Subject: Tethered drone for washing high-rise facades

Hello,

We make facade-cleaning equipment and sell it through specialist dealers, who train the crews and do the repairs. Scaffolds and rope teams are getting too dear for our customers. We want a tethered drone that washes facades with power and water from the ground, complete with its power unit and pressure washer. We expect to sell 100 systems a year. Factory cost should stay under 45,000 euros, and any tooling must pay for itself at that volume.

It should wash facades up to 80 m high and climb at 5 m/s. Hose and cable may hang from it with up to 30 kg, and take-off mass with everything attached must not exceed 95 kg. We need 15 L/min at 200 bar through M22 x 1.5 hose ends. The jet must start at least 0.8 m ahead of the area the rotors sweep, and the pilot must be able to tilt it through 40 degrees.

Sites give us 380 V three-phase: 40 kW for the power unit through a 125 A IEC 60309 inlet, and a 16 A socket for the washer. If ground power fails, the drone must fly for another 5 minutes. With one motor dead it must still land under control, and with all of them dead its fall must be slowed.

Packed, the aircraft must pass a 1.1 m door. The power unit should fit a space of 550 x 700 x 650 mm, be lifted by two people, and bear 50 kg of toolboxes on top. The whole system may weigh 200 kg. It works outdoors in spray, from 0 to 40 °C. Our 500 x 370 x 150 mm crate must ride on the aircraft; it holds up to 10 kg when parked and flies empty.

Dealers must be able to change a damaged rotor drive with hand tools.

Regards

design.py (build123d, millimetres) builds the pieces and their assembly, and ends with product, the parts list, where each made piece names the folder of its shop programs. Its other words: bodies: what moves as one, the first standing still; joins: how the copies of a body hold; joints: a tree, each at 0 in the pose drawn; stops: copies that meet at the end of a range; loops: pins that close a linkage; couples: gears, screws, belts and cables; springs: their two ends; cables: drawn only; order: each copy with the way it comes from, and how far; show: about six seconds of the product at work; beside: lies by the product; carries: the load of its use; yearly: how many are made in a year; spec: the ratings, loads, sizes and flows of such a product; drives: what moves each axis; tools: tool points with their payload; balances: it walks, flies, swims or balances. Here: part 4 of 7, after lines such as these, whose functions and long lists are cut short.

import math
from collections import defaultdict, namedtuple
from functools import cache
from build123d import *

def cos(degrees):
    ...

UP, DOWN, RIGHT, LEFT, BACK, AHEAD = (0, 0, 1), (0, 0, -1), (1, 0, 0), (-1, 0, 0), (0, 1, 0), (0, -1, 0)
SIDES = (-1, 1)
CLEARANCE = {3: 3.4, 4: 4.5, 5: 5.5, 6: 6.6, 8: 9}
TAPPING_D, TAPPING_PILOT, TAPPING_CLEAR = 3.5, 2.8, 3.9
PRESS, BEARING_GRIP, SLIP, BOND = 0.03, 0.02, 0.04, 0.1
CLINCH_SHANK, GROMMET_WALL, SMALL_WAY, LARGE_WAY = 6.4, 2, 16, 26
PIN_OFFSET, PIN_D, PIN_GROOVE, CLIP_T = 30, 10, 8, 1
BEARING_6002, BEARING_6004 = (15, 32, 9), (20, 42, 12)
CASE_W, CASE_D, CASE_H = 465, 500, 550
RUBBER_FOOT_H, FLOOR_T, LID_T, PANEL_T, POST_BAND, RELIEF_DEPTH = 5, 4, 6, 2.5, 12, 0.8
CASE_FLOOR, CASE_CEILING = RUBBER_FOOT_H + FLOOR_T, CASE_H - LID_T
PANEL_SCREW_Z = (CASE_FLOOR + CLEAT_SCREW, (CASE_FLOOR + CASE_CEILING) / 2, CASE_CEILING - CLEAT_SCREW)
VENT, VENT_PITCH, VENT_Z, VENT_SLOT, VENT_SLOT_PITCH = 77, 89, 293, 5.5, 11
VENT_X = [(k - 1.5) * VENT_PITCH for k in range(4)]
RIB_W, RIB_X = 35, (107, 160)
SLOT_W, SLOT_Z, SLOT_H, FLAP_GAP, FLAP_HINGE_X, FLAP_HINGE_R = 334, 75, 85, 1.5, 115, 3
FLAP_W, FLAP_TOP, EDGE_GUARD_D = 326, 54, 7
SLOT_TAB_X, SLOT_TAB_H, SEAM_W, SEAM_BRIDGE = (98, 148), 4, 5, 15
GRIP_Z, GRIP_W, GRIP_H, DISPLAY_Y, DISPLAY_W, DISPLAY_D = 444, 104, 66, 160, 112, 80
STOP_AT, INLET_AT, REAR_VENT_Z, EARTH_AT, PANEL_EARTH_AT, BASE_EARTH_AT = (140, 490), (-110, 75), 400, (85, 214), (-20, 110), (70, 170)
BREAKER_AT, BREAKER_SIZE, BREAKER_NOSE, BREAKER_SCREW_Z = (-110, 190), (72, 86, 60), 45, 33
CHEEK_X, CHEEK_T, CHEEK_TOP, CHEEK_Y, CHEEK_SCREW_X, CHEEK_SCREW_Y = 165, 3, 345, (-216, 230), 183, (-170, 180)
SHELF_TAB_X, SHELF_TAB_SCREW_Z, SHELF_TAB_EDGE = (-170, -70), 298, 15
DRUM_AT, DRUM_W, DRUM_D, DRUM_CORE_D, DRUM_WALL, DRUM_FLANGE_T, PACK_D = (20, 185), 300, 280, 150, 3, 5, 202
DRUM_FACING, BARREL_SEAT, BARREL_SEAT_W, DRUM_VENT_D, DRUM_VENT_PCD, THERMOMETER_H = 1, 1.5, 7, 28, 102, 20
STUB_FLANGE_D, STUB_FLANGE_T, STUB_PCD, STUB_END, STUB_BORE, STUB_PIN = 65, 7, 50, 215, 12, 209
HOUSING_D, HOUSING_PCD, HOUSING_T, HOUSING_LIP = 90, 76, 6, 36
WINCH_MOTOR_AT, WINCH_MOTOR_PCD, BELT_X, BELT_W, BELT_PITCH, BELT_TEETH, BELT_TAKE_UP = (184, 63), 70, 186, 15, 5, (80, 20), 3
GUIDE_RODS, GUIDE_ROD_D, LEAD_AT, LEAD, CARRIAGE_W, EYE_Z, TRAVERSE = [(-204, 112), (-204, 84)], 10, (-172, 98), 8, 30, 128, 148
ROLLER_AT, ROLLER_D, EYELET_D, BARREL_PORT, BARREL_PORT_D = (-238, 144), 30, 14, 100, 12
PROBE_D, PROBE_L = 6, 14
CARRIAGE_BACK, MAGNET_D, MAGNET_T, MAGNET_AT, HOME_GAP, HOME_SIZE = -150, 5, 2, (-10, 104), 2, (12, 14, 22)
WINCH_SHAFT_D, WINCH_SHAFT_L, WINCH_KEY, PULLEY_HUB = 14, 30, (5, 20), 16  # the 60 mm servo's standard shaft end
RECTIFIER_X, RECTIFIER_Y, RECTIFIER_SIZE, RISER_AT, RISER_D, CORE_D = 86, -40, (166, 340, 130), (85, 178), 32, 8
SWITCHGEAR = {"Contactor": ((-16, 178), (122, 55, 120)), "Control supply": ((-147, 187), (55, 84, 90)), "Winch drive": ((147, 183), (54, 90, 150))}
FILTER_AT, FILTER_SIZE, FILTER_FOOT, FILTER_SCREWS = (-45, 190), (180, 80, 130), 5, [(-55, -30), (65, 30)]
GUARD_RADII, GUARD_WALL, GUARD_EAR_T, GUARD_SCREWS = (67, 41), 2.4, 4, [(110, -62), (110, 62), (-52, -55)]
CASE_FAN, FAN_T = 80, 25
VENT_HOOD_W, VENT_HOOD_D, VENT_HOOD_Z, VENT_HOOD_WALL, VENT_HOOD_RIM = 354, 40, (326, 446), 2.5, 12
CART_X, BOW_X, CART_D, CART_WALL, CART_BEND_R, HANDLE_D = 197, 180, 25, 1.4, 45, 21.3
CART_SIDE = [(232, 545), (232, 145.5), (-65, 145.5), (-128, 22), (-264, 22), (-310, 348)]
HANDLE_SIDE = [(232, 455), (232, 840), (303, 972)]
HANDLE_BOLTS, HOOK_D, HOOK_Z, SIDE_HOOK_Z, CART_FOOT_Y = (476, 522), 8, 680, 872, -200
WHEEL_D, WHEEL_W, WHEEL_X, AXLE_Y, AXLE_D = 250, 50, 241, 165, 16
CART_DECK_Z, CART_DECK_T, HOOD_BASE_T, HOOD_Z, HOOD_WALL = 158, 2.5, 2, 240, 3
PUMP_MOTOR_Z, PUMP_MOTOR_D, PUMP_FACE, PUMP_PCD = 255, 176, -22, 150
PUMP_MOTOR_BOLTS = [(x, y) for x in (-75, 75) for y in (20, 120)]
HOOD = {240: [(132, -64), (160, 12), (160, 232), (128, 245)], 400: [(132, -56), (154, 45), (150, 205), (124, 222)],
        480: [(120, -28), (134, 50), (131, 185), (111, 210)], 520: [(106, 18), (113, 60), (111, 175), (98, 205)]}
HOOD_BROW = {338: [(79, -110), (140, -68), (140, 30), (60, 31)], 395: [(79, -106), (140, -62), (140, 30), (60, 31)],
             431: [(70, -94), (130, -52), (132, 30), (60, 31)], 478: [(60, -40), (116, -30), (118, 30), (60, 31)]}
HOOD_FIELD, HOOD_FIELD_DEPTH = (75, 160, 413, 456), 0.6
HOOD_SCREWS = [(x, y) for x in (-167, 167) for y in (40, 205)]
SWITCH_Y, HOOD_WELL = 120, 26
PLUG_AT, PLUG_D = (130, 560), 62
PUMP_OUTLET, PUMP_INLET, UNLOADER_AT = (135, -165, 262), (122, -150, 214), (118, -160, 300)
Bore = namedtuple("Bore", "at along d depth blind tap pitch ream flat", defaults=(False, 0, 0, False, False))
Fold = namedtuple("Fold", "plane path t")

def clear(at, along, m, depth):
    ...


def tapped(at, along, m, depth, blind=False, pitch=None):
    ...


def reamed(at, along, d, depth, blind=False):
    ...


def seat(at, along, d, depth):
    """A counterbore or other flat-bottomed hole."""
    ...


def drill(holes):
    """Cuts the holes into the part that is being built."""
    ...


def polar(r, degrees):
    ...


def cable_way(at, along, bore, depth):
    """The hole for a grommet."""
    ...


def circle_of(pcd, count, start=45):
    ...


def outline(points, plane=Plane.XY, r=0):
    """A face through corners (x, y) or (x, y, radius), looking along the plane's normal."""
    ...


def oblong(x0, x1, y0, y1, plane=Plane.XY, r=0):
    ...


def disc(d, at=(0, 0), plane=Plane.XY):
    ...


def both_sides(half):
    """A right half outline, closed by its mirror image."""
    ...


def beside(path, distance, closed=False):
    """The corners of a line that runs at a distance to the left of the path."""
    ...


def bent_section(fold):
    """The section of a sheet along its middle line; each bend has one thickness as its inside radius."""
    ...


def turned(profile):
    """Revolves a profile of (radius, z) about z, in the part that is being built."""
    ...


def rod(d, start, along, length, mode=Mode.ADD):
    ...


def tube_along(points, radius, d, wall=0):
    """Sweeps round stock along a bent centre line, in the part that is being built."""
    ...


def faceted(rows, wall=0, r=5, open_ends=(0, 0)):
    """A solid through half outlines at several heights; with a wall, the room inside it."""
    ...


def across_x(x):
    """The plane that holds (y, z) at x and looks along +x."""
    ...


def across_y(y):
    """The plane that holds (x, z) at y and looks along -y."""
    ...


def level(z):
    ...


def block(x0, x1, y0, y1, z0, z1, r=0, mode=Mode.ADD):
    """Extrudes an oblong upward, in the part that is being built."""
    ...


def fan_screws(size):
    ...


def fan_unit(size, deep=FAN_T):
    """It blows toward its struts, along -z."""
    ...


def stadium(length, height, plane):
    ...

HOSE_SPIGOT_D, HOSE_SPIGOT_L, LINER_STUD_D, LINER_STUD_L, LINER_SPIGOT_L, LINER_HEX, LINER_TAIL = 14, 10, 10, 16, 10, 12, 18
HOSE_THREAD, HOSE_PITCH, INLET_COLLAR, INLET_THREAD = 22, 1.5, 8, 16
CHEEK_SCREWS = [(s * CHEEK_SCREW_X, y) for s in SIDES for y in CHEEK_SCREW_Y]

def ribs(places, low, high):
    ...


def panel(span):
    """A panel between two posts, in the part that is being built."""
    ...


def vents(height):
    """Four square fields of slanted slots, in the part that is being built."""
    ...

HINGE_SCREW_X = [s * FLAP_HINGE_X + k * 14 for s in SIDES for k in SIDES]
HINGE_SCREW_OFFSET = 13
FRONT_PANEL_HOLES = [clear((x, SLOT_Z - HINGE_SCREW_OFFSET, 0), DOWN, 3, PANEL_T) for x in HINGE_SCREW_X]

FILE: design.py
def make_front_panel():
    with BuildPart() as front:
        panel(CASE_W)
        vents(VENT_Z)
        block(-SLOT_W / 2, SLOT_W / 2, SLOT_Z, SLOT_Z + SLOT_H, -PANEL_T, 0, 4, Mode.SUBTRACT)
        block(*SLOT_TAB_X, SLOT_Z + SLOT_H - SLOT_TAB_H, SLOT_Z + SLOT_H + SLOT_TAB_H, -PANEL_T, 0, 2)
        ribs([s * x for s in SIDES for x in RIB_X], 352, 486)
        block(-74, 74, 352, 486, -RELIEF_DEPTH, 0, RIB_W / 2, Mode.SUBTRACT)
        block(-186, 186, 350, 376, -RELIEF_DEPTH, 0, 13, Mode.SUBTRACT)
        drill(FRONT_PANEL_HOLES)
    return front.part


GRIP_SCREW_X, STOP_SCREW_X, INLET_SCREW_X, INLET_HOLE_D = GRIP_W / 2 + 6, 24, 50, 72
SIDE_PANEL_HOLES = [clear((s * GRIP_SCREW_X, GRIP_Z, 0), DOWN, 4, PANEL_T) for s in SIDES]
REAR_PANEL_HOLES = [clear((x + s * reach, z, 0), DOWN, 4, PANEL_T) for (x, z), reach in ((STOP_AT, STOP_SCREW_X), (INLET_AT, INLET_SCREW_X)) for s in SIDES]
BREAKER_HOLES = [tapped((0, s * BREAKER_SCREW_Z, -PANEL_T), DOWN, 4, 10) for s in SIDES]
SHELF_TAB_SCREW_X = (SHELF_TAB_X[0] + SHELF_TAB_EDGE, SHELF_TAB_X[1] - SHELF_TAB_EDGE)


def make_side_panel():
    with BuildPart() as side:
        panel(CASE_D)
        for s in SIDES:  # between its screws, each upright edge stands back from the post's band
            for low, high in zip(PANEL_SCREW_Z, PANEL_SCREW_Z[1:]):
                block(s * (CASE_D / 2 - POST_BAND - SEAM_W), s * CASE_D / 2, low + SEAM_BRIDGE, high - SEAM_BRIDGE, -PANEL_T, 0, 2, Mode.SUBTRACT)
        block(-GRIP_W / 2, GRIP_W / 2, GRIP_Z - GRIP_H / 2, GRIP_Z + GRIP_H / 2, -PANEL_T, 0, 6, Mode.SUBTRACT)
        ribs([s * x for s in SIDES for x in RIB_X], 70, 486)
        block(-74, 74, 70, 380, -RELIEF_DEPTH, 0, RIB_W / 2, Mode.SUBTRACT)
        drill(SIDE_PANEL_HOLES)
    return side.part


VENT_HOOD_SCREWS = [(s * (VENT_HOOD_W + VENT_HOOD_RIM) / 2, z) for s in SIDES for z in (VENT_HOOD_Z[0] + 12, VENT_HOOD_Z[1] - 6)]


def make_vent_hood():
    """Keeps spray and run-off from the rear vents; the air leaves it downward. Its rim is bedded in sealant."""
    half, (low, high), wall = VENT_HOOD_W / 2, VENT_HOOD_Z, VENT_HOOD_WALL
    with BuildPart() as hood:
        block(-half - VENT_HOOD_RIM, half + VENT_HOOD_RIM, low, high + 10, 0, wall, 4)
        extrude(outline([(low, 0), (high, 0), (high - 14, VENT_HOOD_D, 6), (low, VENT_HOOD_D)], Plane.YZ), half, both=True)
        extrude(outline([(low, 0), (high - wall, 0), (high - 13 - wall, VENT_HOOD_D - wall, 4), (low, VENT_HOOD_D - wall)], Plane.YZ), half - wall, both=True, mode=Mode.SUBTRACT)
        drill(clear((x, z, 0), UP, 4, wall) for x, z in VENT_HOOD_SCREWS)
    return hood.part


def make_rear_panel():
    with BuildPart() as rear:
        panel(CASE_W)
        vents(REAR_VENT_Z)
        drill(clear((x, z, 0), DOWN, 4, PANEL_T) for x, z in VENT_HOOD_SCREWS)
        drill(clear((-x, SHELF_TAB_SCREW_Z, 0), DOWN, 6, PANEL_T) for x in SHELF_TAB_SCREW_X)  # one size up, since the shelf is placed by the cheeks
        drill([Bore((*STOP_AT, 0), DOWN, 30, PANEL_T), Bore((*INLET_AT, 0), DOWN, INLET_HOLE_D, PANEL_T), clear((*PANEL_EARTH_AT, 0), DOWN, 5, PANEL_T), *REAR_PANEL_HOLES])
        (x, z), wide, high = BREAKER_AT, BREAKER_SIZE[0] / 2 + 0.3, BREAKER_NOSE / 2 + 0.3
        block(x - wide, x + wide, z - high, z + high, -PANEL_T, 0, 1, Mode.SUBTRACT)
        drill(clear((x, z + s * BREAKER_SCREW_Z, 0), DOWN, 4, PANEL_T) for s in SIDES)
    return rear.part


FLAP_KNOB_Z, FLAP_KNOB_STUD, FLAP_CATCH_AT = 44, 10, (SLOT_W / 2, SLOT_Z + 32)
FLAP_HOLES = [*(clear((x, HINGE_SCREW_OFFSET, 0), DOWN, 3, PANEL_T) for x in HINGE_SCREW_X), clear((0, FLAP_KNOB_Z, 0), DOWN, 4, PANEL_T)]


def make_cable_flap():
    """Shuts the slot up to the fairlead's roller."""
    with BuildPart() as flap:
        block(-FLAP_W / 2, FLAP_W / 2, FLAP_GAP, FLAP_TOP, -PANEL_T, 0, 3)
        block(*SLOT_TAB_X, FLAP_TOP - 16, FLAP_TOP - 7, -PANEL_T, 0, 2, Mode.SUBTRACT)
        drill(FLAP_HOLES)
    return flap.part


def make_edge_guard():
    """A bead on an end of the slot, for a tether that is led aside."""
    with BuildPart() as guard:
        extrude(disc(EDGE_GUARD_D, (0.5, EDGE_GUARD_D / 2 - PANEL_T + 0.1), Plane.XZ), SLOT_H / 2 - 4, both=True)
        block(0, EDGE_GUARD_D, -SLOT_H, SLOT_H, -PANEL_T, 0, mode=Mode.SUBTRACT)
    return guard.part


def make_hinge_leaf():
    """The fixed leaf of a friction hinge, with its pin and its stop at 90 degrees."""
    with BuildPart() as leaf:
        block(-22, 22, -19, -FLAP_HINGE_R - 0.5, 0, 1.5, 1)
        for x in (-22, 8):
            rod(2 * FLAP_HINGE_R - 0.4, (x, 0, FLAP_HINGE_R), RIGHT, 14)
            block(x, x + 14, -5, 0, 0.2, FLAP_HINGE_R)
            block(x, x + 14, -2, 1.5, FLAP_HINGE_R, 10)
        rod(3, (-22, 0, FLAP_HINGE_R), RIGHT, 44)
        drill(clear((s * 14, -HINGE_SCREW_OFFSET, 0), UP, 3, 1.5) for s in SIDES)
    return leaf.part


def make_hinge_wing():
    with BuildPart() as wing:
        block(-22, 22, FLAP_HINGE_R + 0.7, 19, 0, 1.5, 1)
        rod(2 * FLAP_HINGE_R - 0.4, (-7.9, 0, FLAP_HINGE_R), RIGHT, 15.8)
        block(-7.9, 7.9, 1, 5, 0.2, 2)
        rod(3.04, (-8, 0, FLAP_HINGE_R), RIGHT, 16, Mode.SUBTRACT)
        drill(clear((s * 14, HINGE_SCREW_OFFSET, 0), UP, 3, 1.5) for s in SIDES)
    return wing.part


def make_flap_knob():
    with BuildPart() as knob:
        turned([(0, -FLAP_KNOB_STUD), (2, -FLAP_KNOB_STUD), (2, 0), (4, 0), (4, 5), (8, 7), (8, 11, 2), (0, 11)])
    return knob.part


def make_flap_catch():
    with BuildPart() as catch:
        block(-12, 20, -7, 7, -PANEL_T - 8, -PANEL_T, 2)
    return catch.part


def make_recessed_grip():
    x, y = GRIP_W / 2, GRIP_H / 2
    with BuildPart() as grip:
        block(-x - 12, x + 12, -y - 8, y + 8, 0, 2, 8)
        block(0.3 - x, x - 0.3, 0.3 - y, y - 0.3, -20, 0, 6)
        block(3 - x, x - 3, 3 - y, y - 3, -18, 2, 4, Mode.SUBTRACT)
        block(3 - x, x - 3, y - 20, y - 3, -3, 2)
        drill(clear((s * GRIP_SCREW_X, 0, 0), UP, 4, 2) for s in SIDES)
    return grip.part


def make_display():
    """Touch panel with the station's controller behind it."""
    x, y = DISPLAY_W / 2, DISPLAY_D / 2
    with BuildPart() as display:
        block(0.2 - x, x - 0.2, 0.2 - y, y - 0.2, -LID_T, -3, 4)
        block(-x - 12, x + 12, -y - 12, y + 12, -LID_T - 24, -LID_T, 4)
    return display.part


def make_stop_button():
    with BuildPart() as button:
        turned([(0, -14), (14.8, -14), (14.8, 0), (31, 0), (31, 2), (11, 2), (11, 18), (19, 20), (19, 30, 6), (0, 31)])
        drill(clear((s * STOP_SCREW_X, 0, 0), UP, 4, 2) for s in SIDES)
    return button.part


def make_mains_inlet():
    """IEC 60309 inlet for 125 A, five poles."""
    body = INLET_HOLE_D / 2 - 0.2
    with BuildPart() as inlet:
        turned([(0, -12), (body, -12), (body, 0), (57, 0), (57, 2), (41.5, 2), (40.75, 85), (36.5, 85), (36.5, 10), (0, 10)])
        for x, y in circle_of(42.5, 5):
            rod(10, (x, y, 10), UP, 60)
        drill(clear((s * INLET_SCREW_X, 0, 0), UP, 4, 2) for s in SIDES)
    return inlet.part


def make_main_breaker():
    """Main switch of the station; its lever stands outside, in a rubber boot."""
    wide, high, deep = BREAKER_SIZE
    with BuildPart() as breaker:
        block(-wide / 2, wide / 2, -high / 2, high / 2, -PANEL_T - deep, -PANEL_T, 2)
        block(-wide / 2, wide / 2, -BREAKER_NOSE / 2, BREAKER_NOSE / 2, -PANEL_T, 8, 2)
        block(-30, 30, 2, 12, 8, 20, 3)
        drill(BREAKER_HOLES)
    return breaker.part


# ---------------------------------------------------------------- Winch

CHEEK_OUT = CHEEK_X + CHEEK_T
HOUSING_SCREWS = circle_of(HOUSING_PCD, 3, 90)
WINCH_MOTOR_SCREWS = circle_of(WINCH_MOTOR_PCD, 4)
# The stepper has a NEMA 17 face.
STEPPER_SCREWS = [(x * 15.5, y * 15.5) for x in SIDES for y in SIDES]


def cheek_fold(side):
    web, low, high = CHEEK_X + CHEEK_T / 2, CASE_FLOOR + CHEEK_T / 2, CHEEK_TOP - CHEEK_T / 2
    return Fold(Plane.XZ, [(side * x, z) for x, z in ((CHEEK_SCREW_X + 10, low), (web, low), (web, high), (CHEEK_SCREW_X + 10, high))], CHEEK_T)


BELT_SPAN = math.dist(DRUM_AT, WINCH_MOTOR_AT)
BELT_PLANE = Plane((-CHEEK_OUT, *DRUM_AT), x_dir=Vector(0, *WINCH_MOTOR_AT) - Vector(0, *DRUM_AT), z_dir=LEFT)


def clinch_seats(side):
    """Where a clinch nut sits on a cheek, and the way that its body points."""
    return [*(((side * CHEEK_SCREW_X, y, z), way) for y in CHEEK_SCREW_Y for z, way in ((CASE_FLOOR + CHEEK_T, UP), (CHEEK_TOP - CHEEK_T, DOWN))),
            *(((side * CHEEK_X, DRUM_AT[0] + y, DRUM_AT[1] + z), (-side, 0, 0)) for y, z in HOUSING_SCREWS),
            *((tuple(BELT_PLANE.from_local_coords((x, y, -CHEEK_T))), RIGHT) for x, y in GUARD_SCREWS if side < 0)]


def cheek_holes(side):
    return [*(Bore(at, tuple(-Vector(way)), CLINCH_SHANK, CHEEK_T) for at, way in clinch_seats(side)), *([reamed((CHEEK_OUT, *LEAD_AT), LEFT, 12, CHEEK_T)] if side > 0 else [])]


def winch_cheek(side):
    """The left cheek carries both motors, the right one the lead screw's bush; the winch motor slides in slots to tension its belt."""
    face, inward, (y, z) = side * CHEEK_OUT, (-side, 0, 0), ROLLER_AT
    with BuildPart() as cheek:
        extrude(Pos(0, CHEEK_Y[1], 0) * bent_section(cheek_fold(side)), CHEEK_Y[1] - CHEEK_Y[0])
        extrude(outline([(CHEEK_Y[0], z - 14), (CHEEK_Y[0], z + 14), (y - 8, z + 14, 6), (y - 8, z - 14, 6)], across_x(face)), CHEEK_T, inward)
        for y0, y1, z0, z1 in ((-190, -60, 165, 315), (110, 205, 200, 315), (-105, 20, 36, 100), (-35, 75, 265, 315)):
            extrude(oblong(y0, y1, z0, z1, Plane.YZ, 20), 200, both=True, mode=Mode.SUBTRACT)
        drill([*cheek_holes(side), Bore((face, *DRUM_AT), inward, HOUSING_LIP, CHEEK_T), *(clear((face, y, z), inward, 5, CHEEK_T) for y, z in [*GUIDE_RODS, ROLLER_AT])])
        if side < 0:
            for d, (y, z) in [(50.3, (0, 0)), *((CLEARANCE[5], at) for at in WINCH_MOTOR_SCREWS)]:
                extrude(stadium(d + BELT_TAKE_UP, d, Plane((face, WINCH_MOTOR_AT[0] + y, WINCH_MOTOR_AT[1] + z), BELT_PLANE.x_dir, inward)), CHEEK_T, mode=Mode.SUBTRACT)
            drill([Bore((face, *LEAD_AT), inward, 22.3, CHEEK_T), *(clear((face, LEAD_AT[0] + y, LEAD_AT[1] + z), inward, 3, CHEEK_T) for y, z in STEPPER_SCREWS)])
    return cheek.part


def make_left_cheek():
    return winch_cheek(-1)


def make_right_cheek():
    return winch_cheek(1)


PACK_W = DRUM_W - 2 * DRUM_FLANGE_T
BARREL_L = PACK_W + 2 * BARREL_SEAT
BARREL_HOLES = [Bore((DRUM_CORE_D / 2, 0, BARREL_PORT), LEFT, BARREL_PORT_D, DRUM_WALL + 1), Bore((DRUM_CORE_D / 2, 0, 0), LEFT, PROBE_D + BOND, DRUM_WALL + 1)]


def make_drum_barrel():
    with BuildPart() as barrel:
        Cylinder(DRUM_CORE_D / 2, BARREL_L)
        Cylinder(DRUM_CORE_D / 2 - DRUM_WALL, BARREL_L, mode=Mode.SUBTRACT)
        drill(BARREL_HOLES)
    return barrel.part


STUB_PILOT = 20
BARREL_SEAT_D = DRUM_CORE_D + 0.3
DRUM_FLANGE_HOLES = [*(tapped((x, y, 0), DOWN, 5, DRUM_FLANGE_T) for x, y in circle_of(STUB_PCD, 4)), reamed((0, 0, 0), DOWN, STUB_PILOT, DRUM_FLANGE_T)]


def make_drum_flange():
    """A groove centres it on the barrel, whose inside the vents air; the stub's seat and pilot are cut after welding, in line with the other flange's."""
    groove = BARREL_SEAT_D / 2
    with BuildPart() as flange:
        extrude(disc(DRUM_D, plane=level(DRUM_FACING)), -DRUM_FACING - DRUM_FLANGE_T)
        rod(STUB_FLANGE_D + 2, (0, 0, 0), UP, DRUM_FACING, Mode.SUBTRACT)
        revolve(oblong(groove - BARREL_SEAT_W, groove, -DRUM_FLANGE_T, BARREL_SEAT - DRUM_FLANGE_T, Plane.XZ), Axis.Z, mode=Mode.SUBTRACT)
        for d, places in ((38, circle_of(220, 10)), (DRUM_VENT_D, circle_of(DRUM_VENT_PCD, 6, 0))):
            drill(Bore((x, y, DRUM_FACING), DOWN, d, DRUM_FACING + DRUM_FLANGE_T) for x, y in places)
        drill(DRUM_FLANGE_HOLES)
    return flange.part


def stub_profile():
    journal, shoulder, end = BEARING_6004[0] / 2, CHEEK_OUT - DRUM_W / 2, STUB_END - DRUM_W / 2
    pilot = (STUB_PILOT - SLIP) / 2
    return [(STUB_BORE / 2, -3), (pilot - 0.5, -3), (pilot, -2.5), (pilot, 0), (STUB_FLANGE_D / 2 - 0.5, 0), (STUB_FLANGE_D / 2 - 0.5, STUB_FLANGE_T), (13, STUB_FLANGE_T), (13, shoulder),
            (journal, shoulder), (journal, end - 0.5), (journal - 0.5, end), (STUB_BORE / 2, end)]


STUB_HOLES = [*(clear((x, y, STUB_FLANGE_T), DOWN, 5, STUB_FLANGE_T) for x, y in circle_of(STUB_PCD, 4)), reamed((BEARING_6004[0] / 2, 0, STUB_PIN - DRUM_W / 2), LEFT, 5 - PRESS, BEARING_6004[0])]


def make_drum_stub():
    """Hollow, for the cable to the slip ring; cross-drilled for the pulley's pin."""
    with BuildPart() as stub:
        turned(stub_profile())
        drill(STUB_HOLES)
    return stub.part


def housing_profile():
    race, width = (BEARING_6004[1] - BEARING_GRIP) / 2, BEARING_6004[2]
    return [(race + 0.5, 0), (HOUSING_D / 2 - 1, 0), (HOUSING_D / 2 - 1, HOUSING_T), (26, HOUSING_T), (26, width + 3), (HOUSING_LIP / 2, width + 3), (HOUSING_LIP / 2, width), (race, width), (race, 0.5)]


HOUSING_HOLES = [clear((x, y, HOUSING_T), DOWN, 5, HOUSING_T) for x, y in HOUSING_SCREWS]


def make_bearing_housing():
    with BuildPart() as housing:
        turned(housing_profile())
        drill(HOUSING_HOLES)
    return housing.part


def make_cable_pack():
    """The tether as it lies on the drum."""
    half = PACK_W / 2
    turns = [(PACK_D / 2 - 2 * (k % 2), half - k * half / 24) for k in range(49)]
    with BuildPart() as pack:
        turned([(DRUM_CORE_D / 2, -half), (DRUM_CORE_D / 2, half), *turns])
    return pack.part


def make_slip_ring_stator():
    """It rides on its rotor's own bearings; only a thin leaf, under one screw of the housing, keeps it from turning."""
    leaf = HOUSING_T + TORQUE_LEAF
    with BuildPart() as stator:
        turned([(20.1, 16), (31, 16), (31, 56), (20.1, 56)])
        extrude(outline([(29, HOUSING_T), (44, HOUSING_T), (44, leaf), (29 + TORQUE_LEAF, leaf), (29 + TORQUE_LEAF, 17), (29, 17)], Plane.YZ), 6, both=True)
        drill([clear((*HOUSING_SCREWS[0], HOUSING_T), UP, 5, TORQUE_LEAF), Bore((0, 31, SLIP_RING_SCREW_Z), AHEAD, 6, 12)])
    return stator.part


SLIP_RING_SCREW_Z, PULLEY_SCREW_Z, TORQUE_LEAF = 28, -9, 0.5
SLIP_RING_HOLES, MOTOR_PULLEY_HOLES = [tapped((0, 20, SLIP_RING_SCREW_Z), AHEAD, 4, 11)], [tapped((0, 13, PULLEY_SCREW_Z), AHEAD, 4, 7)]


def make_slip_ring_rotor():
    with BuildPart() as rotor:
        turned([(BEARING_6004[0] / 2, 17), (20, 17), (20, 55), (0, 55), (0, 51), (BEARING_6004[0] / 2, 51)])
        drill(SLIP_RING_HOLES)
    return rotor.part


def pulley_radius(teeth):
    return teeth * BELT_PITCH / math.tau - 0.6


def pulley(teeth, bore, hub):
    """An HTD 5M pulley whose hub reaches from one height to another, in the part that is being built."""
    extrude(disc(2 * pulley_radius(teeth)), BELT_W + 2)
    with PolarLocations(pulley_radius(teeth) - 0.5, teeth):
        Cylinder(1.5, BELT_W + 2, align=(Align.CENTER, Align.CENTER, Align.MIN), mode=Mode.SUBTRACT)
    rod(bore + 12, (0, 0, hub[0]), UP, hub[1] - hub[0])
    rod(bore, (0, 0, hub[0]), UP, hub[1] - hub[0], Mode.SUBTRACT)


def make_drum_pulley():
    with BuildPart() as wheel:
        pulley(BELT_TEETH[0], BEARING_6004[0], (0, STUB_END - BELT_X))
        drill([*(Bore((x, y, 0), UP, 26, BELT_W + 2) for x, y in circle_of(76, 6, 30)), Bore((20, 0, STUB_PIN - BELT_X), LEFT, 5, 40)])
    return wheel.part


def make_motor_pulley():
    """Its hub points to the motor; the key drives it, and the set screw keeps its place."""
    # Keyway to DIN 6885-1: 5 D10 for the shaft's key of 5 h9.
    r, half = WINCH_SHAFT_D / 2, (WINCH_KEY[0] + SLIP) / 2
    with BuildPart() as wheel:
        pulley(BELT_TEETH[1], WINCH_SHAFT_D, (-PULLEY_HUB, BELT_W + 2))
        for z in (-1, BELT_W + 2):
            turned([(r, z), (18, z), (18, z + 1), (r, z + 1)])
        block(0, r + 2.3, -half, half, -PULLEY_HUB, BELT_W + 3, mode=Mode.SUBTRACT)
        drill(MOTOR_PULLEY_HOLES)
    return wheel.part

def round_pulleys(big, small):
    """The closed line round two circles on the drum's and the motor's axis."""
    angle = math.degrees(math.acos((big - small) / BELT_SPAN))
    a, b = Vector(polar(big, angle)), Vector(BELT_SPAN, 0) + Vector(polar(small, angle))
    c, d = Vector(b.X, -b.Y), Vector(a.X, -a.Y)
    return Wire([Edge.make_line(a, b), Edge.make_three_point_arc(b, (BELT_SPAN + small, 0), c), Edge.make_line(c, d), Edge.make_three_point_arc(d, (-big, 0), a)])


def make_winch_belt():
    outer, inner = (round_pulleys(*(pulley_radius(teeth) + out for teeth in BELT_TEETH)) for out in (1.6, 0))
    with BuildPart() as belt:
        extrude(Face(outer, [inner]), BELT_W, UP)
    return belt.part


def make_belt_guard():
    room = STUB_END + 2 - CHEEK_OUT
    with BuildPart() as guard:
        extrude(Face(round_pulleys(*(r + GUARD_WALL for r in GUARD_RADII))), room + GUARD_WALL, UP)
        extrude([disc(22, at) for at in GUARD_SCREWS], GUARD_EAR_T)
        extrude(Face(round_pulleys(*GUARD_RADII)), room, UP, mode=Mode.SUBTRACT)
        drill(clear((x, y, 0), UP, 5, GUARD_EAR_T) for x, y in GUARD_SCREWS)
    return guard.part


WINCH_MOTOR_HOLES = [tapped((x, y, 0), DOWN, 5, 10) for x, y in WINCH_MOTOR_SCREWS]


def make_winch_motor():
    with BuildPart() as motor:
        block(-30, 30, -30, 30, -140, 0, 5)
        rod(50, (0, 0, 0), UP, 3)
        block(-10, 10, 30, 42, -130, -95, 2)
        drill([*WINCH_MOTOR_HOLES, seat((0, 0, 3), DOWN, WINCH_SHAFT_D + 0.1, 33)])
    return motor.part


def make_winch_motor_shaft():
    with BuildPart() as shaft:
        rod(WINCH_SHAFT_D, (0, 0, -29.9), UP, 29.9 + WINCH_SHAFT_L)
        extrude(stadium(*WINCH_KEY[::-1], Plane((0, 0, WINCH_SHAFT_L - 3 - WINCH_KEY[1] / 2), x_dir=UP, z_dir=RIGHT)), WINCH_SHAFT_D / 2 + 2)
    return shaft.part


GUIDE_ROD_HOLES = [tapped((0, 0, s * CHEEK_X), (0, 0, -s), 5, 12, blind=True) for s in SIDES]


def make_guide_rod():
    with BuildPart() as bar:
        Cylinder(GUIDE_ROD_D / 2, 2 * CHEEK_X)
        drill(GUIDE_ROD_HOLES)
    return bar.part


ROLLER_HOLES = [tapped((0, 0, s * CHEEK_X), (0, 0, -s), 5, 12) for s in SIDES]


def make_roller_axle():
    with BuildPart() as axle:
        Cylinder(5, 2 * CHEEK_X)
        drill(ROLLER_HOLES)
    return axle.part


def make_fairlead_roller():
    """Stands out of the slot, so that even a tether that rises plumb clears the panel."""
    with BuildPart() as roller:
        Cylinder(ROLLER_D / 2, 2 * CHEEK_X - 4)
        Cylinder(5.05, 2 * CHEEK_X, mode=Mode.SUBTRACT)
    return roller.part


# The lead nut is the flanged one of Tr8.
NUT_D, NUT_L, NUT_FLANGE_D, NUT_FLANGE_T, NUT_SCREWS, NUT_SINK, EYE_Y, EYE_L = 10.2, 15, 22, 3.5, circle_of(16, 4), 6, -215, 24
NUT_SEAT = NUT_SINK - CARRIAGE_W / 2
CARRIAGE_HOLES = [*(Bore((CARRIAGE_W / 2, y, z), LEFT, GUIDE_ROD_D + 0.2, CARRIAGE_W) for y, z in GUIDE_RODS), Bore((CARRIAGE_W / 2, *LEAD_AT), LEFT, NUT_D + 0.3, CARRIAGE_W),
                  *(tapped((NUT_SEAT, LEAD_AT[0] + y, LEAD_AT[1] + z), RIGHT, 3, 8, True) for y, z in NUT_SCREWS),
                  Bore((MAGNET_AT[0], CARRIAGE_BACK, MAGNET_AT[1]), AHEAD, MAGNET_D + BOND, MAGNET_T, blind=True), Bore((0, EYE_Y, EYE_Z), BACK, EYELET_D, EYE_L + 3)]


def make_carriage():
    """Lays the cable on the drum through its eye."""
    with BuildPart() as carriage:
        extrude(outline([(EYE_Y, 73), (CARRIAGE_BACK, 76), (CARRIAGE_BACK, 117), (EYE_Y + EYE_L, 117, 6), (EYE_Y + EYE_L, EYE_Z + 14), (EYE_Y, EYE_Z + 14)], Plane.YZ, 4), CARRIAGE_W / 2, both=True)
        drill([*CARRIAGE_HOLES, seat((-CARRIAGE_W / 2, *LEAD_AT), RIGHT, NUT_FLANGE_D + 0.6, NUT_SINK)])
    return carriage.part


def make_cable_eyelet():
    with BuildPart() as eyelet:
        turned([(4, 0, 2.8), ((EYELET_D - BOND) / 2, 0), ((EYELET_D - BOND) / 2, EYE_L), (4, EYE_L, 2.8)])
    return eyelet.part


def make_home_switch():
    """At the end of the traverse the carriage's magnet stands square before its face."""
    wide, deep, high = HOME_SIZE
    with BuildPart() as switch:
        block(0, wide, 0, deep, -high / 2, high / 2, 1)
    return switch.part


def make_switch_magnet():
    with BuildPart() as magnet:
        rod(MAGNET_D, (0, 0, 0), UP, MAGNET_T)
    return magnet.part


def make_drum_thermometer():
    """Looks down on the wound tether."""
    with BuildPart() as sensor:
        block(-12, 12, -16, 16, -12, 0, 3)
        rod(14, (0, 0, -12), DOWN, THERMOMETER_H - 12)
        drill([seat((0, 0, -THERMOMETER_H), UP, 9, 2)])
    return sensor.part


def make_barrel_probe():
    """Its tip lies flush with the barrel, under the buried turns."""
    with BuildPart() as probe:
        turned([(0, 0), (PROBE_D / 2 - 0.5, 0), (PROBE_D / 2, 0.5), (PROBE_D / 2, PROBE_L), (0, PROBE_L)])
    return probe.part


STEPPER_HOLES = [tapped((x, y, 0), DOWN, 3, 6) for x, y in STEPPER_SCREWS]


def make_traverse_motor():
    with BuildPart() as motor:
        block(-21, 21, -21, 21, -48, 0, 4)
        rod(22, (0, 0, 0), UP, 2)
        drill([*STEPPER_HOLES, seat((0, 0, 2), DOWN, LEAD + 0.1, 32)])
    return motor.part


def make_lead_screw():
    with BuildPart() as screw:
        rod(LEAD, (0, 0, -29.9), UP, 29.9 + 2 * CHEEK_OUT + 4)
    return screw.part


def make_lead_nut():
    bore, top = LEAD / 2 + 0.05, NUT_L - NUT_FLANGE_T
    with BuildPart() as nut:
        turned([(bore, -NUT_FLANGE_T), (NUT_FLANGE_D / 2, -NUT_FLANGE_T), (NUT_FLANGE_D / 2, 0), (NUT_D / 2, 0), (NUT_D / 2, top), (bore, top)])
        drill(clear((x, y, 0), DOWN, 3, NUT_FLANGE_T) for x, y in NUT_SCREWS)
    return nut.part


def make_screw_bush():
    with BuildPart() as bush:
        turned([(LEAD / 2 + 0.02, -2), (8, -2), (8, 0), (6.01, 0), (6.01, 6), (LEAD / 2 + 0.02, 6)])
    return bush.part


SHELF_FRONT, SHELF_BACK = CHEEK_Y[0] - 6, CASE_D / 2 - PANEL_T
SHELF = Fold(Plane.YZ, [(SHELF_FRONT + CHEEK_T / 2, VENT_Z - 47), (SHELF_FRONT + CHEEK_T / 2, CHEEK_TOP + CHEEK_T / 2),
                        (SHELF_BACK - CHEEK_T / 2, CHEEK_TOP + CHEEK_T / 2), (SHELF_BACK - CHEEK_T / 2, SHELF_TAB_SCREW_Z - SHELF_TAB_EDGE)], CHEEK_T)
SHELF_TAB_HOLES = [Bore((x, SHELF_BACK, SHELF_TAB_SCREW_Z), AHEAD, CLINCH_SHANK, CHEEK_T) for x in SHELF_TAB_SCREW_X]
SHELF_WAYS = [cable_way((*RISER_AT, CHEEK_TOP), UP, RISER_D, CHEEK_T)]
RECTIFIER_HOLES = [tapped((x * 60, y * 140, 0), UP, 5, 10) for x, y in ((-1, -1), (1, 1))]
SWITCHGEAR_HOLES, FILTER_HOLES = [tapped((0, s * 20, 0), UP, 5, 10) for s in SIDES], [tapped((x, y, 0), DOWN, 5, 10) for x, y in FILTER_SCREWS]
SHELF_SCREWS = [*((s * RECTIFIER_X + h.at[0], RECTIFIER_Y + h.at[1]) for s in SIDES for h in RECTIFIER_HOLES), *((x, y + h.at[1]) for (x, y), _ in SWITCHGEAR.values() for h in SWITCHGEAR_HOLES)]
FILTER_FIXINGS = [(FILTER_AT[0] + x, FILTER_AT[1] + y) for x, y in FILTER_SCREWS]


def make_supply_shelf():
    """Ties the cheeks together and, by its tab, to the rear panel; carries the supply on top, the mains filter below and the fans in front."""
    half = CHEEK_SCREW_X + 10
    with BuildPart() as shelf:
        extrude(bent_section(SHELF), half, both=True)
        for s, edge in zip(SIDES, SHELF_TAB_X):
            block(edge, s * CASE_W / 2, CHEEK_Y[1], CASE_D / 2 + CHEEK_T, SHELF.path[-1][1], CHEEK_TOP + CHEEK_T, CHEEK_T, Mode.SUBTRACT)
        drill(SHELF_TAB_HOLES)
        drill(clear((x, y, CHEEK_TOP), UP, 5, CHEEK_T) for x, y in CHEEK_SCREWS + SHELF_SCREWS + FILTER_FIXINGS)
        for s in SIDES:
            block(s * 25, s * 147, -150, 70, CHEEK_TOP, CHEEK_TOP + CHEEK_T, 20, Mode.SUBTRACT)
        drill([*SHELF_WAYS, clear((*EARTH_AT, CHEEK_TOP), UP, 5, CHEEK_T)])
        for x in VENT_X:
            drill([Bore((x, SHELF_FRONT, VENT_Z), BACK, CASE_FAN - 6, CHEEK_T), *(clear((x + dx, SHELF_FRONT, VENT_Z + dz), BACK, 4, CHEEK_T) for dx, dz in fan_screws(CASE_FAN))])
    return shelf.part


def make_case_fan():
    return fan_unit(CASE_FAN)


def make_rectifier():
    wide, deep, high = RECTIFIER_SIZE
    with BuildPart() as unit:
        block(-wide / 2, wide / 2, -deep / 2, deep / 2, 0, high, 3)
        for x in (-40, 40):
            drill(seat((x, s * deep / 2, high / 2), (0, -s, 0), 70, 4) for s in SIDES)
        drill(RECTIFIER_HOLES)
    return unit.part


def switchgear(piece):
    """A case with cooling slots in its top."""
    wide, deep, high = SWITCHGEAR[piece][1]
    with BuildPart() as unit:
        block(-wide / 2, wide / 2, -deep / 2, deep / 2, 0, high, 3)
        with Locations((0, 0, high)), GridLocations(8, 0, 4, 1):
            Box(3, deep / 3, 4, mode=Mode.SUBTRACT)
        drill(SWITCHGEAR_HOLES)
    return unit.part


def make_contactor():
    return switchgear("Contactor")


def make_control_supply():
    return switchgear("Control supply")


def make_winch_drive():
    return switchgear("Winch drive")


def make_mains_filter():
    """Hangs on two feet."""
    wide, deep, high = FILTER_SIZE
    with BuildPart() as unit:
        block(-wide / 2, wide / 2, -deep / 2, deep / 2, -FILTER_FOOT - high, -FILTER_FOOT, 3)
        for x, _ in FILTER_SCREWS:
            block(x - 8, x + 8, -deep / 2, deep / 2, -FILTER_FOOT, 0)
        drill(FILTER_HOLES)
    return unit.part


# ---------------------------------------------------------------- Pressure washer

def hoop_of(side, bow):
    """Both sides of a tube frame; bow is the half width of the cross piece."""
    half = [*((CART_X, y, z) for y, z in side[:-1]), (bow, *side[-1])]
    return [*((-x, y, z) for x, y, z in half), *reversed(half)]


CART_FRAME, CART_HANDLE, UPRIGHT_Y, CART_FOOT_Z = hoop_of(CART_SIDE, BOW_X), hoop_of(HANDLE_SIDE, CART_X), CART_SIDE[0][0], CART_SIDE[3][1]


def handle_holes(d):
    return [clear((s * CART_X, UPRIGHT_Y - d / 2, z), BACK, 6, d) for s in SIDES for z in HANDLE_BOLTS]


CART_FRAME_HOLES = [*handle_holes(CART_D), *(Bore((s * CART_X, CART_FOOT_Y, CART_FOOT_Z - CART_D / 2), UP, TAPPING_PILOT, CART_WALL + 1) for s in SIDES)]


def make_cart_frame():
    with BuildPart() as frame:
        tube_along(CART_FRAME, CART_BEND_R, CART_D, CART_WALL)
        drill(CART_FRAME_HOLES)
    return frame.part


def make_cart_handle():
    with BuildPart() as handle:
        tube_along(CART_HANDLE, CART_BEND_R, HANDLE_D, CART_WALL)
        drill(handle_holes(HANDLE_D))
    return handle.part


HOOK_BEND_R = 14
HOSE_HOOK, CORD_HOOK = [(0, 0, 0), (58, 0, 0), (58, 0, 96)], [(0, 0, 0), (56, 0, 0), (56, 0, 48)]


def make_hose_hook():
    with BuildPart() as hook:
        tube_along(HOSE_HOOK, HOOK_BEND_R, HOOK_D)
    return hook.part


def make_cord_hook():
    with BuildPart() as hook:
        tube_along(CORD_HOOK, HOOK_BEND_R, HOOK_D)
    return hook.part


AXLE_L = 2 * WHEEL_X + WHEEL_W + 12


def make_axle():
    with BuildPart() as axle:
        rod(AXLE_D, (-AXLE_L / 2, 0, 0), RIGHT, AXLE_L)
    return axle.part


def make_tyre():
    r, half = WHEEL_D / 2, WHEEL_W / 2
    with BuildPart() as tyre:
        turned([(r - 28, -half), (r, -half, 14), (r, half, 14), (r - 28, half)])
    return tyre.part


def make_wheel_hub():
    r, half, bore = WHEEL_D / 2 - 28, WHEEL_W / 2, AXLE_D / 2 + 0.15
    with BuildPart() as hub:
        turned([(bore, -half), (16, -half), (16, 8), (r - 4, 8), (r - 4, -half), (r, -half), (r, half), (r - 8, half), (r - 14, 13), (24, 16), (20, half), (bore, half)])
        with Locations((0, 0, 15)), PolarLocations(r / 2 + 6, 5):
            Box(r - 22, 12, 10)
    return hub.part


def make_axle_clip():
    """Push-on retainer."""
    with BuildPart() as clip:
        turned([(AXLE_D / 2, 2.4), (11, 0), (14, 0), (14, 0.6), (11.2, 0.6), (AXLE_D / 2, 3.1)])
    return clip.part


def make_cart_foot():
    with BuildPart() as foot:
        block(-13, 13, -20, 20, 0, CART_FOOT_Z - 5, 5)
        rod(CART_D, (0, -20, CART_FOOT_Z), BACK, 40, Mode.SUBTRACT)
        drill([seat((0, 0, 0), UP, 8, 4), Bore((0, 0, 4), UP, TAPPING_CLEAR, 8)])
    return foot.part


CART_DECK = Fold(Plane.YZ, [(-42, CART_DECK_Z - 24), (-42, CART_DECK_Z + CART_DECK_T / 2), (184, CART_DECK_Z + CART_DECK_T / 2)], CART_DECK_T)
HOOD_BASE_Z = CART_DECK_Z + CART_DECK_T
HOOD_BASE = Fold(Plane.XZ, both_sides([(150, HOOD_BASE_Z + HOOD_BASE_T / 2), (150, HOOD_Z - HOOD_BASE_T / 2), (176, HOOD_Z - HOOD_BASE_T / 2)][::-1]), HOOD_BASE_T)
HOOD_BASE_HOLES = [Bore((x, y, HOOD_Z), DOWN, CLINCH_SHANK, HOOD_BASE_T) for x, y in HOOD_SCREWS]


def make_cart_deck():
    with BuildPart() as deck:
        extrude(bent_section(CART_DECK), CART_X - 18, both=True)
        block(-CART_X - 3, CART_X + 3, CART_DECK.path[0][0] + 1.5 * CART_DECK_T, CART_DECK.path[-1][0], CART_DECK_Z, HOOD_BASE_Z)
        drill(clear((x, y, CART_DECK_Z), UP, 8, CART_DECK_T) for x, y in PUMP_MOTOR_BOLTS)
    return deck.part


def make_hood_base():
    with BuildPart() as base:
        extrude(Pos(0, 228, 0) * bent_section(HOOD_BASE), 234)
        drill([*HOOD_BASE_HOLES, *(clear((x, y, HOOD_BASE_Z), UP, 8, HOOD_BASE_T) for x, y in PUMP_MOTOR_BOLTS)])
    return base.part


def make_hood():
    """Faceted cover with a brow over the pump, a scoop in the brow and a well for the switch; its length lies along x."""
    top, brow = max(HOOD), min(HOOD_BROW)
    scoop = both_sides([(66, 433, 4), (108, 466, 4), (110, 490)])
    with BuildPart() as hood:
        add([faceted(HOOD, r=8), faceted(HOOD_BROW, r=6)])
        extrude(outline(both_sides([(132, -68), (173, 6), (173, 240), (130, 252)]), level(HOOD_Z), 8), 5)
        extrude(outline(scoop, across_y(-24)), 100, mode=Mode.SUBTRACT)
        block(-84, 84, 52, 180, top - HOOD_WELL, top, 14, Mode.SUBTRACT)
        room = faceted(HOOD, HOOD_WALL, 8, (1, 0)).fuse(faceted(HOOD_BROW, HOOD_WALL, 6, (1, 0)))
        room -= Solid.extrude(outline(beside(scoop, -HOOD_WALL, closed=True), across_y(-24 + HOOD_WALL)), (0, -100, 0))
        room -= Solid.extrude(oblong(-84 - HOOD_WALL, 84 + HOOD_WALL, 52 - HOOD_WALL, 180 + HOOD_WALL, level(top - HOOD_WELL - HOOD_WALL), 17), (0, 0, 40))
        room -= Solid.extrude(oblong(-160, 160, SWITCH_Y - HOOD_WALL / 2, SWITCH_Y + HOOD_WALL / 2, level(top - HOOD_WELL - HOOD_WALL)), (0, 0, 40))  # rib
        add(room, mode=Mode.SUBTRACT)
        add(Solid.extrude(oblong(*HOOD_FIELD, across_x(-120), 3), (-50, 0, 0)) - faceted(HOOD, HOOD_FIELD_DEPTH, 8), mode=Mode.SUBTRACT)  # field for the type plate
        block(-124, 124, -120, -20, HOOD_Z, brow, mode=Mode.SUBTRACT)
        for z in range(280, 400, 20):  # cooling slots
            extrude(oblong(-80, 80, z, z + 8, across_y(260), 3), 60, mode=Mode.SUBTRACT)
        drill([Bore((0, SWITCH_Y, top), DOWN, 22, 40), *(clear((x, y, HOOD_Z), UP, 5, 5) for x, y in HOOD_SCREWS)])
        add(Rot(Z=90) * hood.part, mode=Mode.REPLACE)
    return hood.part


PUMP_SCREWS = circle_of(PUMP_PCD, 4)
PUMP_MOTOR_FOOT = HOOD_BASE_Z + HOOD_BASE_T
PUMP_MOTOR_HOLES = [*(tapped((x, y, PUMP_MOTOR_FOOT), UP, 8, 16) for x, y in PUMP_MOTOR_BOLTS), *(tapped((x, PUMP_FACE, PUMP_MOTOR_Z + z), BACK, 8, 16) for x, z in PUMP_SCREWS)]
SWITCH_TOP, SWITCH_FLAT = max(HOOD) - HOOD_WELL + 14, 4.5


def make_pump_motor():
    """Finned induction motor with its fan cowl, and the main switch on its terminal box."""
    with BuildPart() as motor:
        rod(PUMP_MOTOR_D - 20, (0, PUMP_FACE, PUMP_MOTOR_Z), BACK, 230)
        rod(PUMP_MOTOR_D, (0, PUMP_FACE, PUMP_MOTOR_Z), BACK, 18)
        rod(PUMP_MOTOR_D, (0, 150, PUMP_MOTOR_Z), BACK, 60)
        with Locations(Plane((0, 73, PUMP_MOTOR_Z), z_dir=BACK)), PolarLocations(PUMP_MOTOR_D / 2 - 8, 24):
            Box(14, 3, 156)
        for s in SIDES:
            block(s * 40, s * 90, 4, 136, PUMP_MOTOR_FOOT, PUMP_MOTOR_FOOT + 34, 4)
        block(-60, 60, 50, 165, PUMP_MOTOR_Z + 70, 470, 10)
        rod(12, (0, SWITCH_Y, 470), UP, SWITCH_TOP - 470)
        block(SWITCH_FLAT, 7, SWITCH_Y - 7, SWITCH_Y + 7, SWITCH_TOP - 14, SWITCH_TOP, mode=Mode.SUBTRACT)
        drill(PUMP_MOTOR_HOLES)
    return motor.part


def make_switch_knob():
    with BuildPart() as knob:
        turned([(6 - PRESS, -12), (32, -12), (32, 2, 4), (0, 4), (0, 0), (6 - PRESS, 0)])
        block(SWITCH_FLAT, 7, -5, 5, -12, 0)
        block(-31, 31, -7, 7, 1, 10, 5)
    return knob.part


def make_washer_plug():
    """IEC 60309 plug, five poles."""
    with BuildPart() as plug:
        turned([(0, 0), (10, 0), (14, 25), (PLUG_D / 2, 50), (PLUG_D / 2, 95), (28, 95), (28, 132), (25, 132), (25, 100), (0, 100)])
        for x, y in circle_of(26.5, 5):
            rod(5, (x, y, 100), UP, 30)
    return plug.part


def make_pump_crankcase():
    with BuildPart() as case:
        with Locations(Plane((0, PUMP_FACE, PUMP_MOTOR_Z), z_dir=AHEAD)):
            Cylinder(PUMP_MOTOR_D / 2 - 2, 10, align=(Align.CENTER, Align.CENTER, Align.MIN))
            Cone(64, 50, 60, align=(Align.CENTER, Align.CENTER, Align.MIN))
        extrude(outline([(-44, -44, 30), (44, -42, 12), (84, -24), (84, 24), (44, 42, 12), (-44, 44, 30)], Plane((0, -80, PUMP_MOTOR_Z), x_dir=RIGHT, z_dir=AHEAD)), 90)
        rod(76, (0, -170, PUMP_MOTOR_Z), AHEAD, 6)
        rod(46, (0, -176, PUMP_MOTOR_Z), AHEAD, 6)
        for z in (-12, 12):
            block(38, 84, -175, -170, PUMP_MOTOR_Z + z - 2, PUMP_MOTOR_Z + z + 2)
        for x, z in circle_of(88, 4):
            rod(11, (x * 0.9, -170, PUMP_MOTOR_Z + z * 0.9), AHEAD, 9)
        drill([seat((0, -182, PUMP_MOTOR_Z), BACK, 26, 3), *(clear((x, PUMP_FACE, PUMP_MOTOR_Z + z), AHEAD, 8, 10) for x, z in PUMP_SCREWS)])
    return case.part


PUMP_HEAD_HOLES = [tapped(PUMP_INLET, UP, 20, 14, pitch=1.5), tapped(UNLOADER_AT, DOWN, 20, 14, pitch=1.5)]
OUTLET_WAY = Vector(1, -1, -0.3).normalized()
OUTLET_END = Vector(PUMP_OUTLET) + OUTLET_WAY * 30


def make_pump_head():
    """Brass manifold with three pairs of valve caps."""
    with BuildPart() as head:
        block(84, 136, -178, -82, PUMP_INLET[2], UNLOADER_AT[2], 8)
        for y in (-98, -122):
            rod(20, (106, y, UNLOADER_AT[2]), UP, 9)
        for y in (-98, -126):
            rod(20, (136, y, 250), RIGHT, 9)
        for z in (232, 284):
            rod(20, (104, -178, z), AHEAD, 12)
        rod(HOSE_THREAD, Vector(PUMP_OUTLET) - OUTLET_WAY * 10, OUTLET_WAY, 40)
        drill([*PUMP_HEAD_HOLES, *(seat(tuple(OUTLET_END), tuple(-OUTLET_WAY), d, depth) for d, depth in ((8, 30), (HOSE_SPIGOT_D, HOSE_SPIGOT_L + 1)))])
    return head.part


def make_unloader_knob():
    with BuildPart() as knob:
        turned([(0, -12), (10, -12), (10, 0), (13, 0), (13, 32), (25, 32), (22, 126, 10), (0, 126)])
        with Locations((0, 0, 80)), PolarLocations(26, 8):
            Cylinder(4.5, 96, mode=Mode.SUBTRACT)
    return knob.part


FILTER_DROP, FILTER_FRONT = 42, 62


def make_inlet_filter():
    with BuildPart() as bowl:
        turned([(4, 12), (10, 12), (10, 0), (13, 0), (13, -20), (4, -20)])
        rod(70, (0, 20, -FILTER_DROP), AHEAD, 20 + FILTER_FRONT)
        with Locations(Plane((0, 16 - FILTER_FRONT, -FILTER_DROP), z_dir=AHEAD)), PolarLocations(35, 12):
            Box(4, 4, 30)
        drill([seat((0, -FILTER_FRONT, -FILTER_DROP), BACK, 26, 12)])
    return bowl.part


def make_water_coupling():
    with BuildPart() as coupling:
        turned([(5, -11), (13, -11), (13, 0), (21, 0), (21, 16), (9, 20), (8, 40), (5, 40)])
    return coupling.part


# ---------------------------------------------------------------- Standard parts

HEADS = {"ISO4762": {3: (5.5, 3), 4: (7, 4), 5: (8.5, 5), 6: (10, 6), 8: (13, 8)}, "ISO7380": {3: (5.7, 1.65), 4: (7.6, 2.2), 5: (9.5, 2.75), 6: (10.5, 3.3), 8: (14, 4.4)}, "TAPPING": {3.5: (6.6, 2.9)}}
NUTS = {3: (5.5, 2.4, 4), 4: (7, 3.2, 5), 5: (8, 4.7, 6.2), 6: (10, 5.2, 7), 8: (13, 6.8, 9.2)}


def make_screw(standard, d, length):
    if standard == "ISO4026":
        with BuildPart() as screw:
            turned([(0, -length), (d / 2 - 0.5, -length), (d / 2, 0.5 - length), (d / 2, 0), (0, 0)])
            extrude(outline(circle_of(d * 0.58, 6)), -d * 0.58, mode=Mode.SUBTRACT)
        return screw.part
    wide, high = HEADS[standard][d]
    crown = [(wide / 2, high * 0.9), (wide / 2 - high * 0.1, high)] if standard == "ISO4762" else [(wide / 2, high * 0.15), (wide * 0.43, high * 0.5), (wide * 0.25, high)]
    tip = [(0.35, -length), (d / 2, 0.8 * d - length)] if standard == "TAPPING" else [(d / 2 - 0.5, -length), (d / 2, 0.5 - length)]
    with BuildPart() as screw:
        turned([(0, -length), *tip, (d / 2, 0), (wide / 2, 0), *crown, (0, high)])
        extrude(outline(circle_of(d * (0.9 if standard == "ISO4762" else 0.68), 6), level(high)), -high * 0.55, mode=Mode.SUBTRACT)
    return screw.part


def make_lock_nut(d):
    flats, body, high = NUTS[d]
    with BuildPart() as nut:
        extrude(outline(circle_of(flats / cos(30), 6, 0)), body)
        rod(flats * 0.93, (0, 0, body), UP, high - body)
        rod(d, (0, 0, 0), UP, high, Mode.SUBTRACT)
    return nut.part


def make_ring(bore, outside, width):
    """A washer, a standoff or a bearing's ring."""
    with BuildPart() as ring:
        turned([(bore / 2, 0), (outside / 2, 0), (outside / 2, width), (bore / 2, width)])
    return ring.part


def make_clinch_nut():
    with BuildPart() as nut:
        turned([(2.5, -0.9), (CLINCH_SHANK / 2, -0.9), (CLINCH_SHANK / 2, 0), (4.35, 0), (4.35, 2), (2.5, 2)])
    return nut.part


def make_grommet(bore, sheet):
    """The smaller lip is pushed through the sheet."""
    r, neck = bore / 2, bore / 2 + GROMMET_WALL
    rim, lip = neck + 1.5, neck + bore / 20
    with BuildPart() as grommet:
        turned([(r, -2, 1), (rim, -2, 1), (rim, 0), (neck, 0), (neck, sheet), (lip, sheet), (lip, sheet + 2, 1), (r, sheet + 2, 1)])
    return grommet.part


def make_cable_bush(bore, outside, length):
    r, lip = (outside - BOND / 2) / 2, (outside - bore) / 3
    with BuildPart() as bush:
        turned([(bore / 2, 0, lip), (r, 0), (r, length), (bore / 2, length, lip)])
    return bush.part


def make_cable_saddle():
    """Adhesive mount with its tie round a bundle."""
    with BuildPart() as saddle:
        block(-11, 11, -11, 11, -2, 0, 2)
        extrude(oblong(-8, 17, -28, -1, Plane.XZ, 6), 2.5, both=True)
        extrude(oblong(-7, 16, -27, -2, Plane.XZ, 5), 2.5, both=True, mode=Mode.SUBTRACT)
    return saddle.part


def make_e_clip(groove, outside):
    with BuildPart() as clip:
        turned([(groove / 2, 0), (outside / 2, 0), (outside / 2, CLIP_T), (groove / 2, CLIP_T)])
        extrude(outline([(0, -groove * 0.42), (outside, -groove * 0.5), (outside, groove * 0.5), (0, groove * 0.42)]), CLIP_T, mode=Mode.SUBTRACT)
    return clip.part


def make_dowel(d, length):
    with BuildPart() as dowel:
        extrude(disc(d), length)
        chamfer(dowel.edges().filter_by(GeomType.CIRCLE), d / 10)
    return dowel.part


def make_rubber_foot():
    with BuildPart() as foot:
        turned([(0, 0), (10, 0), (8.4, -RUBBER_FOOT_H), (0, -RUBBER_FOOT_H)])
    return foot.part


# ---------------------------------------------------------------- Places, bodies and order of assembly
# Screws in tapped metal on the aircraft and the winch are set with medium threadlocker, all but the battery's; the arms' lock screws have wedge-lock washers.

PLACES, BODIES, FASTENERS, GROMMETS, BUSHES = defaultdict(list), defaultdict(list, airframe=[]), {}, {}, {}
ORDER, JOINS, JOINTS, STOPS, DRIVES, COUPLES, LOOPS, SPRINGS, CABLES = [], [], [], [], [], [], [], [], []
CAP, BUTTON, TAPPING, GRUB = "ISO4762", "ISO7380", "TAPPING", "ISO4026"
SCREW_NAMES = {CAP: "Cap screw M", BUTTON: "Button screw M", TAPPING: "Tapping screw ", GRUB: "Set screw M"}


def facing(at, z, x=None):
    return Plane(at, x_dir=x, z_dir=z).location


def join(how, piece, *others):
    JOINS.extend([piece, other, how] for other in others)


class Bench:
    """A list of assembly steps; places and ways are given in the bench's frame, and copies go to its body."""

    def __init__(self, frame=Location(), body="airframe", steps=ORDER, name=None):
        self.frame, self.body, self.steps, self.name = frame, body, steps, name

    def at(self, place=Location(), body=None):
        return Bench(self.frame * place, body or self.body, self.steps, self.name)

    def aside(self, name, place=Location(), body=None):
        return Bench(self.frame * place, body or self.body, [], name)

    def point(self, p=(0, 0, 0)):
        return [round(v, 4) for v in (self.frame * Pos(*p)).position]

    def way(self, v):
        return [round(b, 6) for b in (self.frame * Pos(*v)).position - self.frame.position]

    def copy(self, piece, place=Location(), body=None):
        PLACES[piece].append(self.frame * place)
        BODIES[body or self.body].append(name := f"{piece}-{len(PLACES[piece])}")
        return name

    def step(self, names, way, travel, **words):
        self.steps.append({"put": list(names), **({"from": self.way(way), "travel": travel} if way else {}), **words})
        return names

    def put(self, piece, place=Location(), way=None, travel=40, **words):
        return self.step([self.copy(piece, place)], way, travel, **words)[0]

    def several(self, piece, places, way, travel=40):
        return self.step([self.copy(piece, place) for place in places], way, travel)

    def unit(self, parts, place, way, travel):
        """The parts of one bought unit, as (piece, body)."""
        return self.step([self.copy(piece, place, body) for piece, body in parts], way, travel)

    def fit(self, group, way, travel):
        ORDER.append({"group": group.name, "steps": group.steps})
        self.step(["@" + group.name], way, travel)

    def screws(self, standard, d, length, points, along, travel=None):
        FASTENERS[piece := f"{SCREW_NAMES[standard]}{d}x{length}"] = (standard, d, length)
        return self.several(piece, [facing(p, -Vector(along)) for p in points], tuple(-Vector(along)), travel or length + 2)

    def brought_in(self, *moves):
        """Gives the last step its further way, outward."""
        step = self.steps.pop()
        self.steps.append({"put": step["put"], "path": [[round(v * step["travel"], 4) for v in step["from"]], *map(self.way, moves)]})

    def nuts(self, d, points, along):
        return self.several(f"Lock nut M{d}", [facing(p, along) for p in points], tuple(along), 14)

    def bolts(self, standard, d, length, points, along, grip):
        screws = self.screws(standard, d, length, points, along)
        self.nuts(d, [Vector(p) + Vector(along) * grip for p in points], along)
        return screws

    def grommets(self, ways):
        bore, sheet = ways[0].d - 2 * GROMMET_WALL, ways[0].depth
        GROMMETS[piece := f"Grommet {bore}x{sheet}"] = (bore, sheet)
        self.several(piece, [facing(way.at, way.along) for way in ways], tuple(-Vector(ways[0].along)), 10)

    def bush(self, wall, at, along, bore, outside, length):
        """Lines a hole of the wall for a cable."""
        BUSHES[piece := f"Cable bush {outside}x{length}"] = (bore, outside, length)
        join("glue", wall, self.put(piece, facing(at, along), tuple(-Vector(along)), length + 3))

    def joint(self, name, on, at, axis, kind="hinge", **words):
        JOINTS.append({"name": name, "type": kind, "on": on, "moves": name, "at": self.point(at), "axis": self.way(axis), **words})

    def marks(self, *points):
        return [(self.body, self.point(p)) for p in points]


def cable(d, marks, finish="black rubber"):
    """A long run beside a short one gets a further mark, so that it stays straight."""
    marks = [(body, Vector(p)) for body, p in marks]
    spans = [math.inf, *((b - a).length for (_, a), (_, b) in zip(marks, marks[1:])), math.inf]
    for k in range(len(marks) - 1, 0, -1):
        (first, a), (second, b) = marks[k - 1:k + 1]
        runs = [run for near, run in ((spans[k - 1], spans[k - 1]), (spans[k + 1], spans[k] - spans[k + 1])) if spans[k] > 3.5 * near and first == second]
        marks[k:k] = [(first, a + (b - a) * (run / spans[k])) for run in runs]
    legs = [(b - a).normalized() for (_, a), (_, b) in zip(marks, marks[1:])]
    ways = [legs[0], *((a + b).normalized() for a, b in zip(legs, legs[1:])), legs[-1]]
    CABLES.append({"d": d, "finish": finish, "through": [[body, [round(v, 2) for v in p], [round(v, 3) for v in way]] for (body, p), way in zip(marks, ways)]})
